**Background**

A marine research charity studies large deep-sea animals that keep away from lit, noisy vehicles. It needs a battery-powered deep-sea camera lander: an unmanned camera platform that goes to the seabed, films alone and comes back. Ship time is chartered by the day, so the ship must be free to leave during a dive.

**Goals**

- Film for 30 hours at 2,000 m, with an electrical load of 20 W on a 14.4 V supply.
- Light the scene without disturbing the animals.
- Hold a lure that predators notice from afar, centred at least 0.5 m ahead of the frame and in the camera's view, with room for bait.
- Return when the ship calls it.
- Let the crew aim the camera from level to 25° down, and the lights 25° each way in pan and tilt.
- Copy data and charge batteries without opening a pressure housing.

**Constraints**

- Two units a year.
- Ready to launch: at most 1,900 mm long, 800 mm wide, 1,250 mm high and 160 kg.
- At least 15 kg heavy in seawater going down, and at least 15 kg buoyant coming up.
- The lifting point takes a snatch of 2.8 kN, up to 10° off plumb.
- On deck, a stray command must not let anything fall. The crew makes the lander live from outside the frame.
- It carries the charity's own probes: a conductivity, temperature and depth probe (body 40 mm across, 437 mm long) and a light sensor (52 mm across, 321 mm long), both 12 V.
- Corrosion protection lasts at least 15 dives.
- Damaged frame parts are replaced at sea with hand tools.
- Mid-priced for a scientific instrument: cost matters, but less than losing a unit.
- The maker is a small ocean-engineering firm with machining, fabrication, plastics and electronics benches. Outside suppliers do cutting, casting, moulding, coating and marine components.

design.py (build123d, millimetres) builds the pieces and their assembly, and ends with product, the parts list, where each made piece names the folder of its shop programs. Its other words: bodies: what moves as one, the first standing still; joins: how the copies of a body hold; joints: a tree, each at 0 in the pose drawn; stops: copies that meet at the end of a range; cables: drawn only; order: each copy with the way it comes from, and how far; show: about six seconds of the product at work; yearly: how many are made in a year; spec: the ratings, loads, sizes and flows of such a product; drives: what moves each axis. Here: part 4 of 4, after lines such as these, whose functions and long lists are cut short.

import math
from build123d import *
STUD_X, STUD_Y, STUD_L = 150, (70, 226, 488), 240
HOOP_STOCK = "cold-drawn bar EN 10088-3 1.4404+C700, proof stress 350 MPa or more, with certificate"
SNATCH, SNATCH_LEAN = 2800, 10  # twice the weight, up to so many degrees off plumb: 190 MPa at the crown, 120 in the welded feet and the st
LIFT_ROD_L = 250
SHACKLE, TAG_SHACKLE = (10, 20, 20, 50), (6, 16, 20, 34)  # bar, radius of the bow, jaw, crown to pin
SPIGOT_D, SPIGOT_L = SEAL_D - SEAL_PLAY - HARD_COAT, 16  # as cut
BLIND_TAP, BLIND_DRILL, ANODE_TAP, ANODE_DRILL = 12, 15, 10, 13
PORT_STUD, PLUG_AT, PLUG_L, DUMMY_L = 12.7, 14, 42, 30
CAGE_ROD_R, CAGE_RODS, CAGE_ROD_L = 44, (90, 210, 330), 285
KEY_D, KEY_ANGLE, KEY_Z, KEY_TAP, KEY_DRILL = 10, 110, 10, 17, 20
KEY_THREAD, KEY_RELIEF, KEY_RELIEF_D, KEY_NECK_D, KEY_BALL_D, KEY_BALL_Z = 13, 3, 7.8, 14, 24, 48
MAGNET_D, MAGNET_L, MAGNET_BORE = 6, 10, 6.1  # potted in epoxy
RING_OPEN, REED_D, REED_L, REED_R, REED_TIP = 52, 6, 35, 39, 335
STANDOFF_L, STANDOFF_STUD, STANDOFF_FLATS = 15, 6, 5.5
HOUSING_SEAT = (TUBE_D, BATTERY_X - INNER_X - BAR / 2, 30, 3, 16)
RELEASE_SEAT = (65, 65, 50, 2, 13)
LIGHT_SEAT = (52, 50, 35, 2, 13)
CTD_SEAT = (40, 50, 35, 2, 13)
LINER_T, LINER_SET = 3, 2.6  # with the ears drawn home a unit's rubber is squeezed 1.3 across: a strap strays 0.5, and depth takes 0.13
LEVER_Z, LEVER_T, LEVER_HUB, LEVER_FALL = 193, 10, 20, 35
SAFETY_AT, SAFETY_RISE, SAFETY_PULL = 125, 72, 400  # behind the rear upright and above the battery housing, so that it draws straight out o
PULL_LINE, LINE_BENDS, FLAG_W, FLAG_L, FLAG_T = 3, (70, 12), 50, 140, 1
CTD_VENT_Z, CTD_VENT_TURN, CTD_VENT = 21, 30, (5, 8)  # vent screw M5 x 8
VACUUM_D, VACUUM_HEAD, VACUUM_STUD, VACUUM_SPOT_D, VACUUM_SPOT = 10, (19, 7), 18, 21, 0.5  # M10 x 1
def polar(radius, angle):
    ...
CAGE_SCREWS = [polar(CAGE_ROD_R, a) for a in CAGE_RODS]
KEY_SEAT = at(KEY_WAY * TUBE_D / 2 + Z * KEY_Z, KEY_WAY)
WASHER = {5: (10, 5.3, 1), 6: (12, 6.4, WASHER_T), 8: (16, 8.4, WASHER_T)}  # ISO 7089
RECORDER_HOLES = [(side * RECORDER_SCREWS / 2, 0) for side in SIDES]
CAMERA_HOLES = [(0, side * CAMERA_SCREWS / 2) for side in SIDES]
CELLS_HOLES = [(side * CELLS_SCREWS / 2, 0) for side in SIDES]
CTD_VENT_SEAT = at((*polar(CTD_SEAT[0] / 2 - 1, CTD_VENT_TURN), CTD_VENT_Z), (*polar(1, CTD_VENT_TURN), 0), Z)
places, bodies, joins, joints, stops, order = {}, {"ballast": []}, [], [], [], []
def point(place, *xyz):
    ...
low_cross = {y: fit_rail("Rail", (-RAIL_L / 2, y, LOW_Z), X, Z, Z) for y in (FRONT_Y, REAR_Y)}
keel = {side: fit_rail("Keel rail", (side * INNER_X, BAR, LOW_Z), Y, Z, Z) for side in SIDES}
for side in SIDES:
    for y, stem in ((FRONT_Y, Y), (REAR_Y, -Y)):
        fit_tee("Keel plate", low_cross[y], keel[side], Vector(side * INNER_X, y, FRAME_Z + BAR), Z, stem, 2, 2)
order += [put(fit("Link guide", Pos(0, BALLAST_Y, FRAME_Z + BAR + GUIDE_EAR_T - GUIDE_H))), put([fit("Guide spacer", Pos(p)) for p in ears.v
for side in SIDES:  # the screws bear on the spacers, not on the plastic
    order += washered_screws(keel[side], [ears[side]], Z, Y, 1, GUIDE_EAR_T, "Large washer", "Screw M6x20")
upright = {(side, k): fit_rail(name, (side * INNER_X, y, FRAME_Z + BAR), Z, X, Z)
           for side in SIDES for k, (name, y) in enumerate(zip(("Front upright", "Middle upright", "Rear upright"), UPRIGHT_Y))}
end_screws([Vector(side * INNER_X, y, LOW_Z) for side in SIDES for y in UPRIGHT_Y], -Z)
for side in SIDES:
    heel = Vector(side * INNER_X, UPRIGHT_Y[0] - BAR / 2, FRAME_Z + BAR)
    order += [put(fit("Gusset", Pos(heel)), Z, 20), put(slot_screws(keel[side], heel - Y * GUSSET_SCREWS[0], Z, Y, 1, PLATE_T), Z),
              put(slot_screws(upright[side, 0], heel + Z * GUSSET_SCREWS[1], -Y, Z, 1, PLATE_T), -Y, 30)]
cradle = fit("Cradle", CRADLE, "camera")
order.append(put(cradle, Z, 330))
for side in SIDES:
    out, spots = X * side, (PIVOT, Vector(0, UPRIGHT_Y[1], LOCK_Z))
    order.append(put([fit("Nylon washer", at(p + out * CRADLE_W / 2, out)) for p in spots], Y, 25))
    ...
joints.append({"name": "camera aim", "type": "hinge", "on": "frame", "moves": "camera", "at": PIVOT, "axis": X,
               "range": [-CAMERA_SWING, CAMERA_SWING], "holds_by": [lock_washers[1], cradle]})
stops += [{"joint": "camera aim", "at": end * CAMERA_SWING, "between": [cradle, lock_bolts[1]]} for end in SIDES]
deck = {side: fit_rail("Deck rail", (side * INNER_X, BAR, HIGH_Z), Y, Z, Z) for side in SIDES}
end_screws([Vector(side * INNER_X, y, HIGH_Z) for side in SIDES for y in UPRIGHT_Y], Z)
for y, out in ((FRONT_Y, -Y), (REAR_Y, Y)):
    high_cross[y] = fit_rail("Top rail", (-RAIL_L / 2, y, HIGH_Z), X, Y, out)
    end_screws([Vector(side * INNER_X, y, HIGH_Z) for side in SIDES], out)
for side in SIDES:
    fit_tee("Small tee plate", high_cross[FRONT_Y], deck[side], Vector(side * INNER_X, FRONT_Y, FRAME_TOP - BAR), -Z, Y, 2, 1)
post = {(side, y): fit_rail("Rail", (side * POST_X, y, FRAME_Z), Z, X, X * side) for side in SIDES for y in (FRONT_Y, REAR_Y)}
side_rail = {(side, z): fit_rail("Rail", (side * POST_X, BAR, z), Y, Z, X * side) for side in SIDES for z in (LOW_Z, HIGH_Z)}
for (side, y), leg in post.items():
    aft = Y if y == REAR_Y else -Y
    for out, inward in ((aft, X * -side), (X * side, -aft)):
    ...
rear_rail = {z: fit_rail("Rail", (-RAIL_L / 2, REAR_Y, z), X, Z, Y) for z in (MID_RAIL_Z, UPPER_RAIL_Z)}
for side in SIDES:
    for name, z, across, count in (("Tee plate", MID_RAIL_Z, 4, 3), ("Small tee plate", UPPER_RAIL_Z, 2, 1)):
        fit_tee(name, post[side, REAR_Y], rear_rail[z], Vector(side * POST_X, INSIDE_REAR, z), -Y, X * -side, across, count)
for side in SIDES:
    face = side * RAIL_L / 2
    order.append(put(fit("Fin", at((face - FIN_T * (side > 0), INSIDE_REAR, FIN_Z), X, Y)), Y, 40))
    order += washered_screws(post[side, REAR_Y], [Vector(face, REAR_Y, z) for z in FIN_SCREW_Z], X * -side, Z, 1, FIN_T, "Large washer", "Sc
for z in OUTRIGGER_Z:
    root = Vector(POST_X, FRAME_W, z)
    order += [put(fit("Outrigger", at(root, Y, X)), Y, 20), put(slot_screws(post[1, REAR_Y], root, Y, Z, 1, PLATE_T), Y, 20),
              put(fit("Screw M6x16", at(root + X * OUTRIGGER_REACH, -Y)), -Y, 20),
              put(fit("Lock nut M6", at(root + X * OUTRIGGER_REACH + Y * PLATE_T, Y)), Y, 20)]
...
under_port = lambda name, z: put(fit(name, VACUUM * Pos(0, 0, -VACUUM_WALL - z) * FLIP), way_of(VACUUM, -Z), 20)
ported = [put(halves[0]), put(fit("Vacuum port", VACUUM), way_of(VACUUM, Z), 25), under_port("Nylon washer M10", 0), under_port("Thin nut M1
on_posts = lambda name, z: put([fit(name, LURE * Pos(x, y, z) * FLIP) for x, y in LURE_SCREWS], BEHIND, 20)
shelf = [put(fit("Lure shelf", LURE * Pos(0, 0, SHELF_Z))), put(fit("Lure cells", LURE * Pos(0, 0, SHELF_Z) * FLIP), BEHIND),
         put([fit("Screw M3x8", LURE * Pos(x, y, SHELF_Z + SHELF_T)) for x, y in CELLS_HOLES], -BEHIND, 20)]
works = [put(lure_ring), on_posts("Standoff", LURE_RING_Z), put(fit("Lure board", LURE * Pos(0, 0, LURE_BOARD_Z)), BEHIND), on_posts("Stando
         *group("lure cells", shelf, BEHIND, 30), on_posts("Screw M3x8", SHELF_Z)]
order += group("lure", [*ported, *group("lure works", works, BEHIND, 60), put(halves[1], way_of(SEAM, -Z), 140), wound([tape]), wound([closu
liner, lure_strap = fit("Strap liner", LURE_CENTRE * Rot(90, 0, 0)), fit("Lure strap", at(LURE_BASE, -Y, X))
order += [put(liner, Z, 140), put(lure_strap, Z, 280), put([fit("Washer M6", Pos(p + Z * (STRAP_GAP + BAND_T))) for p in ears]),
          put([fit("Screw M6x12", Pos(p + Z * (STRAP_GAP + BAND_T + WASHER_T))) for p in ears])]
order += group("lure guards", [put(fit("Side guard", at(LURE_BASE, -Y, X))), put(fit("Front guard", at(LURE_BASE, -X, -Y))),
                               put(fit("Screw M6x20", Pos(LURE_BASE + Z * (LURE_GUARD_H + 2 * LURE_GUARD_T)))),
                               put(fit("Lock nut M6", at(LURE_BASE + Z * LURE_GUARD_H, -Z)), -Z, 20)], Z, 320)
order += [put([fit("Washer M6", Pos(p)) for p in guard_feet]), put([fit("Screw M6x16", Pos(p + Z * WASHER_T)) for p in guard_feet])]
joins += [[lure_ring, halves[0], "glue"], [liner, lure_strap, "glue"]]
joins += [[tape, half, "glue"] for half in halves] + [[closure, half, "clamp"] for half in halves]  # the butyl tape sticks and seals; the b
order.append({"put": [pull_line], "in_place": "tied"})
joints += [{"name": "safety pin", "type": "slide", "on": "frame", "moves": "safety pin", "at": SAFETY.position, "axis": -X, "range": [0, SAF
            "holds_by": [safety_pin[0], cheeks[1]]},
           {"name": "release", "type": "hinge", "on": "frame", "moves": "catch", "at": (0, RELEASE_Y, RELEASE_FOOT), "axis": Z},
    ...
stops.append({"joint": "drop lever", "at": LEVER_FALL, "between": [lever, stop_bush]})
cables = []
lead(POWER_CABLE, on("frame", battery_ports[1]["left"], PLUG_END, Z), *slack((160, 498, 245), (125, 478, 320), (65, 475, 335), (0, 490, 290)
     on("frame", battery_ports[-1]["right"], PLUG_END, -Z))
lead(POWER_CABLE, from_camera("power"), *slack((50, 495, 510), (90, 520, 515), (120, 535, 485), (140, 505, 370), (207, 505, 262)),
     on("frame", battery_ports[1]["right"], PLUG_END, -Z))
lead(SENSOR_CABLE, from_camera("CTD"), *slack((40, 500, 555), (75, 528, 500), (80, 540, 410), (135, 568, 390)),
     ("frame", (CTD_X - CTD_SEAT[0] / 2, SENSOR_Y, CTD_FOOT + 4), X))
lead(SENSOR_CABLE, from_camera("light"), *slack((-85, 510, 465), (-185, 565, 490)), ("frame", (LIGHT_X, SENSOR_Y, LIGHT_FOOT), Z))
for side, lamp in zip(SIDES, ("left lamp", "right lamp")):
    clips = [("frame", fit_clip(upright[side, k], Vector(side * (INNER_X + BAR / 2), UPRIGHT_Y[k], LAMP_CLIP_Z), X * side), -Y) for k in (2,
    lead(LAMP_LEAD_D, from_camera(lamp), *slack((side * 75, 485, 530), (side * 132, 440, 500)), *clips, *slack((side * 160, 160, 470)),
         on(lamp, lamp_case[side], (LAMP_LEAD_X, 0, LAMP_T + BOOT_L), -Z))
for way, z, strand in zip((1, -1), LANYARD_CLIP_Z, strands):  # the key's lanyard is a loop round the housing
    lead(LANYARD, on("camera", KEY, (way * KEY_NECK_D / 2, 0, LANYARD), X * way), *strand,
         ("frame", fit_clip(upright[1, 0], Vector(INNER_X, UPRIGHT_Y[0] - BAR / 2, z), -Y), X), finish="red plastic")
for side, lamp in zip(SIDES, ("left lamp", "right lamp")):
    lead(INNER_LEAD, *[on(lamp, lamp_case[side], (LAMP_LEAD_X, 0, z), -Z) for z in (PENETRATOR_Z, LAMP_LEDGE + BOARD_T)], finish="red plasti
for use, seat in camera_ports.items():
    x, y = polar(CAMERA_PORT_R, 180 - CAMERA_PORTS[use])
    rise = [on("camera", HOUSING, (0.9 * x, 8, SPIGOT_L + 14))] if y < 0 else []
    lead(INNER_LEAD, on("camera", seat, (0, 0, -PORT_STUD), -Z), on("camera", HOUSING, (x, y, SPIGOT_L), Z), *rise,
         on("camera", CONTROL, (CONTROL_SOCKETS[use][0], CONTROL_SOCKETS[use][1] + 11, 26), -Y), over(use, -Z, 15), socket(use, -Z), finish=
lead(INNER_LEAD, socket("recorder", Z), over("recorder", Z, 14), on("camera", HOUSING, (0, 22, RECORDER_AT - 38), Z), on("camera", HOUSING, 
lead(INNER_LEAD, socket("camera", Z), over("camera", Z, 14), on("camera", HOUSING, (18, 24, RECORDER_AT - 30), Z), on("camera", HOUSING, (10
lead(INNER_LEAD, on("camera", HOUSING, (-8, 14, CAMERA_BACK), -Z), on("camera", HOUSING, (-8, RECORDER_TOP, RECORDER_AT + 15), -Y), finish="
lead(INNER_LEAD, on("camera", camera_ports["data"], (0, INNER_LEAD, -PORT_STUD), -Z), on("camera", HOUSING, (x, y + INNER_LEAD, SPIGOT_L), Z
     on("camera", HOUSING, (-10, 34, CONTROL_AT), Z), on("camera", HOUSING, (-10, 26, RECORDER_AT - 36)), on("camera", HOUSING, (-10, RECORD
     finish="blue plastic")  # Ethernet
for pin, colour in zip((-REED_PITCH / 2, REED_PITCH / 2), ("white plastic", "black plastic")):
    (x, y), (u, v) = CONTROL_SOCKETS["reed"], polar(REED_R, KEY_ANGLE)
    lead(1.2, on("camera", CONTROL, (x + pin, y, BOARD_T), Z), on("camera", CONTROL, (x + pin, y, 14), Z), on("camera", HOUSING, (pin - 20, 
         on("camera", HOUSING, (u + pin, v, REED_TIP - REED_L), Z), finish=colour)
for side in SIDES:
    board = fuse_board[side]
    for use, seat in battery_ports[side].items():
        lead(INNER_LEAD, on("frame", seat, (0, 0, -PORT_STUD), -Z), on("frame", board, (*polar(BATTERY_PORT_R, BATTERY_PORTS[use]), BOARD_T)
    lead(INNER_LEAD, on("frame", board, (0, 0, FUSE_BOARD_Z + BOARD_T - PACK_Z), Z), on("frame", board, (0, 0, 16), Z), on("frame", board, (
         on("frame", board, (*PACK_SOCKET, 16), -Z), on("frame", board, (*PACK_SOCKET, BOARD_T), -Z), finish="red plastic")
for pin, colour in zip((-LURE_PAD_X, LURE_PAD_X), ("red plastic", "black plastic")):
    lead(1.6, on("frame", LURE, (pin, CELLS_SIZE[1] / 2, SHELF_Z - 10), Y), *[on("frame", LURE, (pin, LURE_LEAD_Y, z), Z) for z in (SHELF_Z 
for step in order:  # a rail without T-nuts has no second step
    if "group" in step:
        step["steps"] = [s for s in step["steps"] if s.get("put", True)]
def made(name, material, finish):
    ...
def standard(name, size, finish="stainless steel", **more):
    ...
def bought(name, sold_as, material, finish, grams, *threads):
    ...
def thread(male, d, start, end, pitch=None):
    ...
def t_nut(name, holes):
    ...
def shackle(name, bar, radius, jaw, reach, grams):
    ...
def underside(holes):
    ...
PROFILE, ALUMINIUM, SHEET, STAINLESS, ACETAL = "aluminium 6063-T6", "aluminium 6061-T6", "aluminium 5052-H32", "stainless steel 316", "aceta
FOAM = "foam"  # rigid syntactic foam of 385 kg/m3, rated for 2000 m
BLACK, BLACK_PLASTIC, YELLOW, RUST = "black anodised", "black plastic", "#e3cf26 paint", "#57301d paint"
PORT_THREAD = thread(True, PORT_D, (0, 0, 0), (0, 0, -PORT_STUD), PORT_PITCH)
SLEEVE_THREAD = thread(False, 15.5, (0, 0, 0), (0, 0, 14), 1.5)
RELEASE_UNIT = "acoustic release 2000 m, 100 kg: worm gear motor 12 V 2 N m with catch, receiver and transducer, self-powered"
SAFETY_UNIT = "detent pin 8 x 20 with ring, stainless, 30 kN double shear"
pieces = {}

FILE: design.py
for entry in (
    *[made(name, PROFILE, BLACK) for name in ("Rail", "Top rail", "Keel rail", "Deck rail", "Front upright", "Middle upright", "Rear upright", "Boom")],
    *[made(name, ALUMINIUM, BLACK) for name in ("Corner plate", "Tee plate", "Keel plate", "Small tee plate", "Boom plate", "Outrigger", "Clamp bar", "Safety cheek", "Cheek spacer", "Key",
                                                "Housing saddle", "Release saddle", "Light sensor saddle", "CTD saddle",
                                                "Housing tube", "Blind cap", "Battery cap", "Connector cap", "Window cap")],
    *[made(name, SHEET, BLACK) for name in ("Housing strap", "Release strap", "Light sensor strap", "CTD strap", "Cradle", "Lamp ear",
                                            "Left lamp yoke", "Right lamp yoke", "Left lamp arm", "Right lamp arm", "Side guard", "Front guard")],
    *[made(name, "HDPE", BLACK_PLASTIC) for name in ("Pad", "Link guide", "Lure seat")],
    *[made(name, ACETAL, BLACK_PLASTIC) for name in ("Retainer", "Lever bush", "Lever spacer")],
    *[made(name, ACETAL, "white plastic") for name in ("Stud sleeve", "Lift sleeve", "Cage disc", "Tray ring")],
    *[made(name, STAINLESS, "stainless steel") for name in ("Hoop", "Hoop strap", "Drop lever", "Cross shaft", "Lure strap")],
    *[made(name, "acrylic", "clear") for name in ("Window", "Lamp case", "Lure ring", "Lure shelf")],
    *[made(name, "FR4", "green plastic") for name in ("Control board", "Fuse board", "Lamp board", "Lure board")],
    *[made(f"Float {end} {hand}", FOAM, YELLOW) for end in ("front", "rear") for hand in ("left", "right")],
    *[made(name, "mild steel S235", RUST) for name in ("Ballast", "Ballast link")],
    made("Bait bar", STAINLESS, "#3f3129 paint"),  # dark, so that it throws no glare into the camera and draws little from the anodes
    made("Fin", "HDPE", "#2b2e36 plastic"), made("Lens cap", "HDPE", "#d9c832 plastic"), made("Tray", SHEET, "aluminium"), made("Guard loop", STAINLESS, "#e6dc9a paint"),
    *[standard(f"Screw {size}", f"ISO7380 {size}") for size in ("M3x8", "M4x12", "M5x16", "M6x10", "M6x12", "M6x16", "M6x20", "M6x30", "M6x45")],
    *[standard(f"Screw {size}", f"ISO4762 {size}") for size in ("M4x20", "M4x25", "M4x50")],
    *[standard(f"Lock nut M{d}", f"ISO10511 M{d}") for d in (4, 5, 6, 8)], *[standard(f"Nut M{d}", f"ISO4032 M{d}") for d in (3, 6, 8)],
    *[standard(f"Washer M{d}", f"ISO7089 M{d}") for d in WASHER],
    standard("Float rod", f"ROD M6x{STUD_L}"), standard("Lift rod", f"ROD M8x{LIFT_ROD_L}"), standard("Cage rod", f"ROD M4x{CAGE_ROD_L}"),
    *[standard(f"{name} O-ring", f"ORING {size}", "black rubber", material="rubber NBR") for name, size in (("Face", "105x2"), ("Radial", "97x3"), ("Window", "66x3"))],
    standard("Thin nut M10", "ISO4035 M10x1"), standard("Nylon washer M10", "NYLON M10", "white plastic"),
    standard("Bolt M5x35", "ISO4017 M5x35"), standard("Magnet", f"MAGNET {MAGNET_D}x{MAGNET_L}", "nickel"), t_nut("Single", 1), t_nut("Double", 2), t_nut("Triple", 3),
    bought("Large washer", "wide washer for M6, 18 x 1.6, stainless A4", STAINLESS, "stainless steel", 3),
    bought("Nylon washer", "wide washer for M6, 18 x 1.6, nylon", "PA6", "white plastic", 0.4),
    bought("Thick washer", "thick washer for M8, 21 x 4, stainless A4", STAINLESS, "stainless steel", 9),
    bought("Penny washer", "penny washer M6, 30 x 1.5, stainless A4", STAINLESS, "stainless steel", 8),
    bought("Eye nut", "eye nut DIN582 M8, stainless A4", STAINLESS, "stainless steel", 45, thread(False, 8, (0, 0, 0), (0, 0, 8.5))),
    bought("Standoff", "board pillar M3, 15 high, male-female, tapped 8 deep, brass", "brass", "brass", 3,
           thread(True, 3, (0, 0, 0), (0, 0, -STANDOFF_STUD)), thread(False, 3, (0, 0, STANDOFF_L), (0, 0, STANDOFF_L - 8))),
    bought("Long spacer", "round spacer M4 x 30, bore 4.3, outside 8, nylon", "PA6", "white plastic", 1.2),
    bought("Short spacer", "round spacer M4 x 10, bore 4.3, outside 8, nylon", "PA6", "white plastic", 0.4),
    bought("Guide spacer", "round spacer M6 x 12, bore 6.4, outside 12, stainless A4", STAINLESS, "stainless steel", 8),
    bought("Gusset", "inside corner gusset 25 x 50 for 10 series profile, black", ALUMINIUM, BLACK, 26),
    bought("Safety pin", SAFETY_UNIT, STAINLESS, "stainless steel", 15.2), bought("Safety pin ring", SAFETY_UNIT, STAINLESS, "stainless steel", 1.5),
    bought("Pull line", f"red warning streamer {FLAG_W} x {FLAG_L} on a braided polyester cord {PULL_LINE} x 750", "fabric", "red plastic", 10),
    bought("Anode", "zinc disc anode 22 x 9", "zinc", "zinc", 22),
    bought("Cable tie", "cable tie 3.6 x 300, nylon, two end to end", "PA6", BLACK_PLASTIC, 3),
    *[bought(name, f"wet-mate bulkhead connector, {contacts}, 7/16-20 UNF, with face O-ring and leads", STAINLESS, "stainless steel", 45,
             PORT_THREAD, thread(True, 15.5, (0, 0, PLUG_AT - 2), (0, 0, 28), 1.5))
      for name, contacts in (("Bulkhead connector", "4 contacts, 300 V 10 A"), ("Data connector", "8 contacts, Ethernet, 300 V 5 A"))],
    bought("Cable plug", "wet-mate inline plug with locking sleeve, 4 contacts, 300 V 10 A", ACETAL, BLACK_PLASTIC, 25, SLEEVE_THREAD),
    *[bought(name, f"wet-mate dummy plug with locking sleeve, {contacts} contacts", ACETAL, BLACK_PLASTIC, 18, SLEEVE_THREAD)
      for name, contacts in (("Dummy plug", 4), ("Data dummy plug", 8))],
    bought("Penetrator", "water-blocked penetrator for potting, 3000 m, 2 contacts, 300 V 5 A, with moulded polyurethane boot and leads", STAINLESS, BLACK_PLASTIC, 8),
    bought("Cable clip", "slide-in cable clip for 10 series profile, nylon", "PA6", BLACK_PLASTIC, 2),
    bought("Line clip", "slide-in open cord clip for 10 series profile, nylon", "PA6", BLACK_PLASTIC, 2),
    bought("Relief valve", "pressure relief valve and vacuum port, 7/16-20 UNF, with face O-ring", STAINLESS, "stainless steel", 40, PORT_THREAD),
    bought("Battery pack", "lithium-ion battery pack 4S9P, 14.4 V 30000 mAh, with protection board and thermistor", "PVC", "blue plastic", 1850),
    bought("Desiccant", "silica gel sachet 10 g, self-adhesive", "fabric", "white plastic", 10),
    bought("Camera", "low-light monochrome HD camera, 9 V 2 W, with 4 mm CS-mount lens", ALUMINIUM, "black paint", 170, *underside(CAMERA_HOLES)),
    bought("Recorder", "solid-state video recorder, 5 V 3 W, with 512 GB card and Ethernet", ALUMINIUM, "grey paint", 90, *underside(RECORDER_HOLES)),
    bought("Reed switch", "threaded barrel reed switch M6 x 35, normally open, 10 to 15 AT, 100 V 0.5 A", "brass", "nickel", 5, thread(True, REED_D, (0, 0, 0), (0, 0, -REED_L))),
    bought("Lamp potting", "clear epoxy potting resin", "resin", "clear", 210),  # bought as a liquid and poured in the shop
    bought("Release body", RELEASE_UNIT, ALUMINIUM, BLACK, 3300), bought("Release catch", RELEASE_UNIT, STAINLESS, "stainless steel", 80),
    bought("CTD probe", "conductivity, temperature and depth probe 2000 m, 12 V 0.5 W, RS-232, with moulded lead", ALUMINIUM, BLACK, 1100,
           thread(False, CTD_VENT[0], CTD_VENT_SEAT.position, point(CTD_VENT_SEAT, 0, 0, -CTD_VENT[1] - 1))),
    bought("Vent screw", "sealing screw M5 x 8 with O-ring under its head, black, as supplied with the probe", ALUMINIUM, BLACK, 1,
           thread(True, CTD_VENT[0], (0, 0, 0), (0, 0, -CTD_VENT[1]))),
    bought("Band clip", "stepless ear clip 40 x 16, stainless A4", STAINLESS, "stainless steel", 13),
    bought("Light sensor", "ambient light sensor 2000 m, 12 V 0.1 W, with moulded lead", ALUMINIUM, BLACK, 1000),
    *shackle("Shackle", *SHACKLE, 110), *shackle("Tag shackle", *TAG_SHACKLE, 28),
    bought("Swivel", "eye-and-eye swivel 7 mm, 600 kg, stainless A4", STAINLESS, "stainless steel", 90),
    bought("Hemisphere", "borosilicate glass hemisphere of a 10 inch instrument sphere, ground rim", "glass", "clear", 1900),
    bought("Port hemisphere", "borosilicate glass hemisphere of a 10 inch instrument sphere, ground rim, drilled for a vacuum port", "glass", "clear", 1900),
    bought("Vacuum port", "vacuum port for instrument spheres, M10 x 1, with face O-ring and sealing screw, stainless A4", STAINLESS, "stainless steel", 24,
           thread(True, VACUUM_D, (0, 0, 0), (0, 0, -VACUUM_STUD), 1)),
    bought("Closure band", "ball-lock band clip 10 x 0.6 x 900, polyester-coated stainless A4", STAINLESS, "dark grey paint", 40),
    bought("Seam tape", "self-bonding butyl sealing tape, 30 wide", "rubber", "black rubber", 12),
    bought("Strap liner", "self-adhesive solid EPDM strip 16 x 3", "rubber EPDM", "black rubber", 23),
    *[bought(kind + " liner", f"self-adhesive ribbed EPDM strip 25 x 3, {round(math.pi * (seat[0] + LINER_T))} long", "rubber EPDM", "black rubber", round(0.25 * seat[0]))
      for kind, seat in (("Housing", HOUSING_SEAT), ("Release", RELEASE_SEAT), ("Light sensor", LIGHT_SEAT), ("CTD", CTD_SEAT))],
    bought("Grip pad", "nitrile rubber cord 3 mm, 8 long", "rubber NBR", "black rubber", 0.1),
    bought("Key washer", "EPDM washer for M10, 15 x 2", "rubber EPDM", "black rubber", 0.3),
    bought("Lure cells", "alkaline battery pack 4.5 V 7000 mAh in a screwed case, with leads", "ABS", BLACK_PLASTIC, 240, *underside(CELLS_HOLES)),
):
    pieces.update(entry)
pieces["Closure band"]["flexible"] = True
pieces["Hoop"]["stock"] = HOOP_STOCK
pieces["Battery cap"]["threads"] = [thread(False, 4, (x, y, -SPIGOT_L), (x, y, BLIND_TAP - SPIGOT_L)) for x, y in CAGE_SCREWS]
pieces["Window cap"]["threads"] = [thread(False, KEY_D, KEY_SEAT.position, point(KEY_SEAT, 0, 0, -KEY_TAP))]
pieces["Key"]["threads"] = [thread(True, KEY_D, (0, 0, -KEY_RELIEF), (0, 0, -KEY_RELIEF - KEY_THREAD))]

product = {
    "name": "Deep-sea camera lander",
    "yearly": 2,
    "pieces": pieces,
    "bodies": bodies,
    "joins": joins,
    "joints": [joints[-1], *joints[:-1]],
    "stops": stops,
    "drives": [{"joint": "release", "by": [release, catch], "rated": 2, "peak": 5, "speed": 30, "brake": True}],
    "cables": cables,
    "order": order,
    # In the sea it is 23 kg heavy, about 30 mm ahead of the ballast's centre, and sinks within about 4 degrees of level; without ballast it is 16 kg light.
    # In air it hangs 4 degrees nose up from its hoop, or 2 without ballast, and the ballast or the rear pads meet the deck first.
    "spec": {"grams": 131000, "volts": 14.4, "watts": 20, "run_hours": 30, "ip": 68,
             "loads": [{"on": hoop, "newtons": SNATCH, "way": (0, *polar(1, 90 + lean))} for lean in (0, SNATCH_LEAN)]},
    "show": [
        {"move": {"lens cap": 150, "safety pin": SAFETY_PULL}, "seconds": 0.7},
        {"move": {"camera aim": -15, "left lamp pan": 25, "right lamp pan": -25, "shackle.tilt": 15}, "seconds": 1},
        {"move": {"camera aim": 12, "left lamp tilt": 22, "right lamp tilt": 22, "left lamp pan": 12, "right lamp pan": -12, "shackle.tilt": 0}, "seconds": 1},
        {"move": {"camera aim": 0}, "seconds": 0.5},
        {"light": True, "seconds": 1},
        {"move": {"release": 180}, "seconds": 0.8},
        {"move": {"drop lever": LEVER_FALL}, "seconds": 0.5},
        {"move": {"ascent": 300}, "seconds": 0.9},
    ],
}
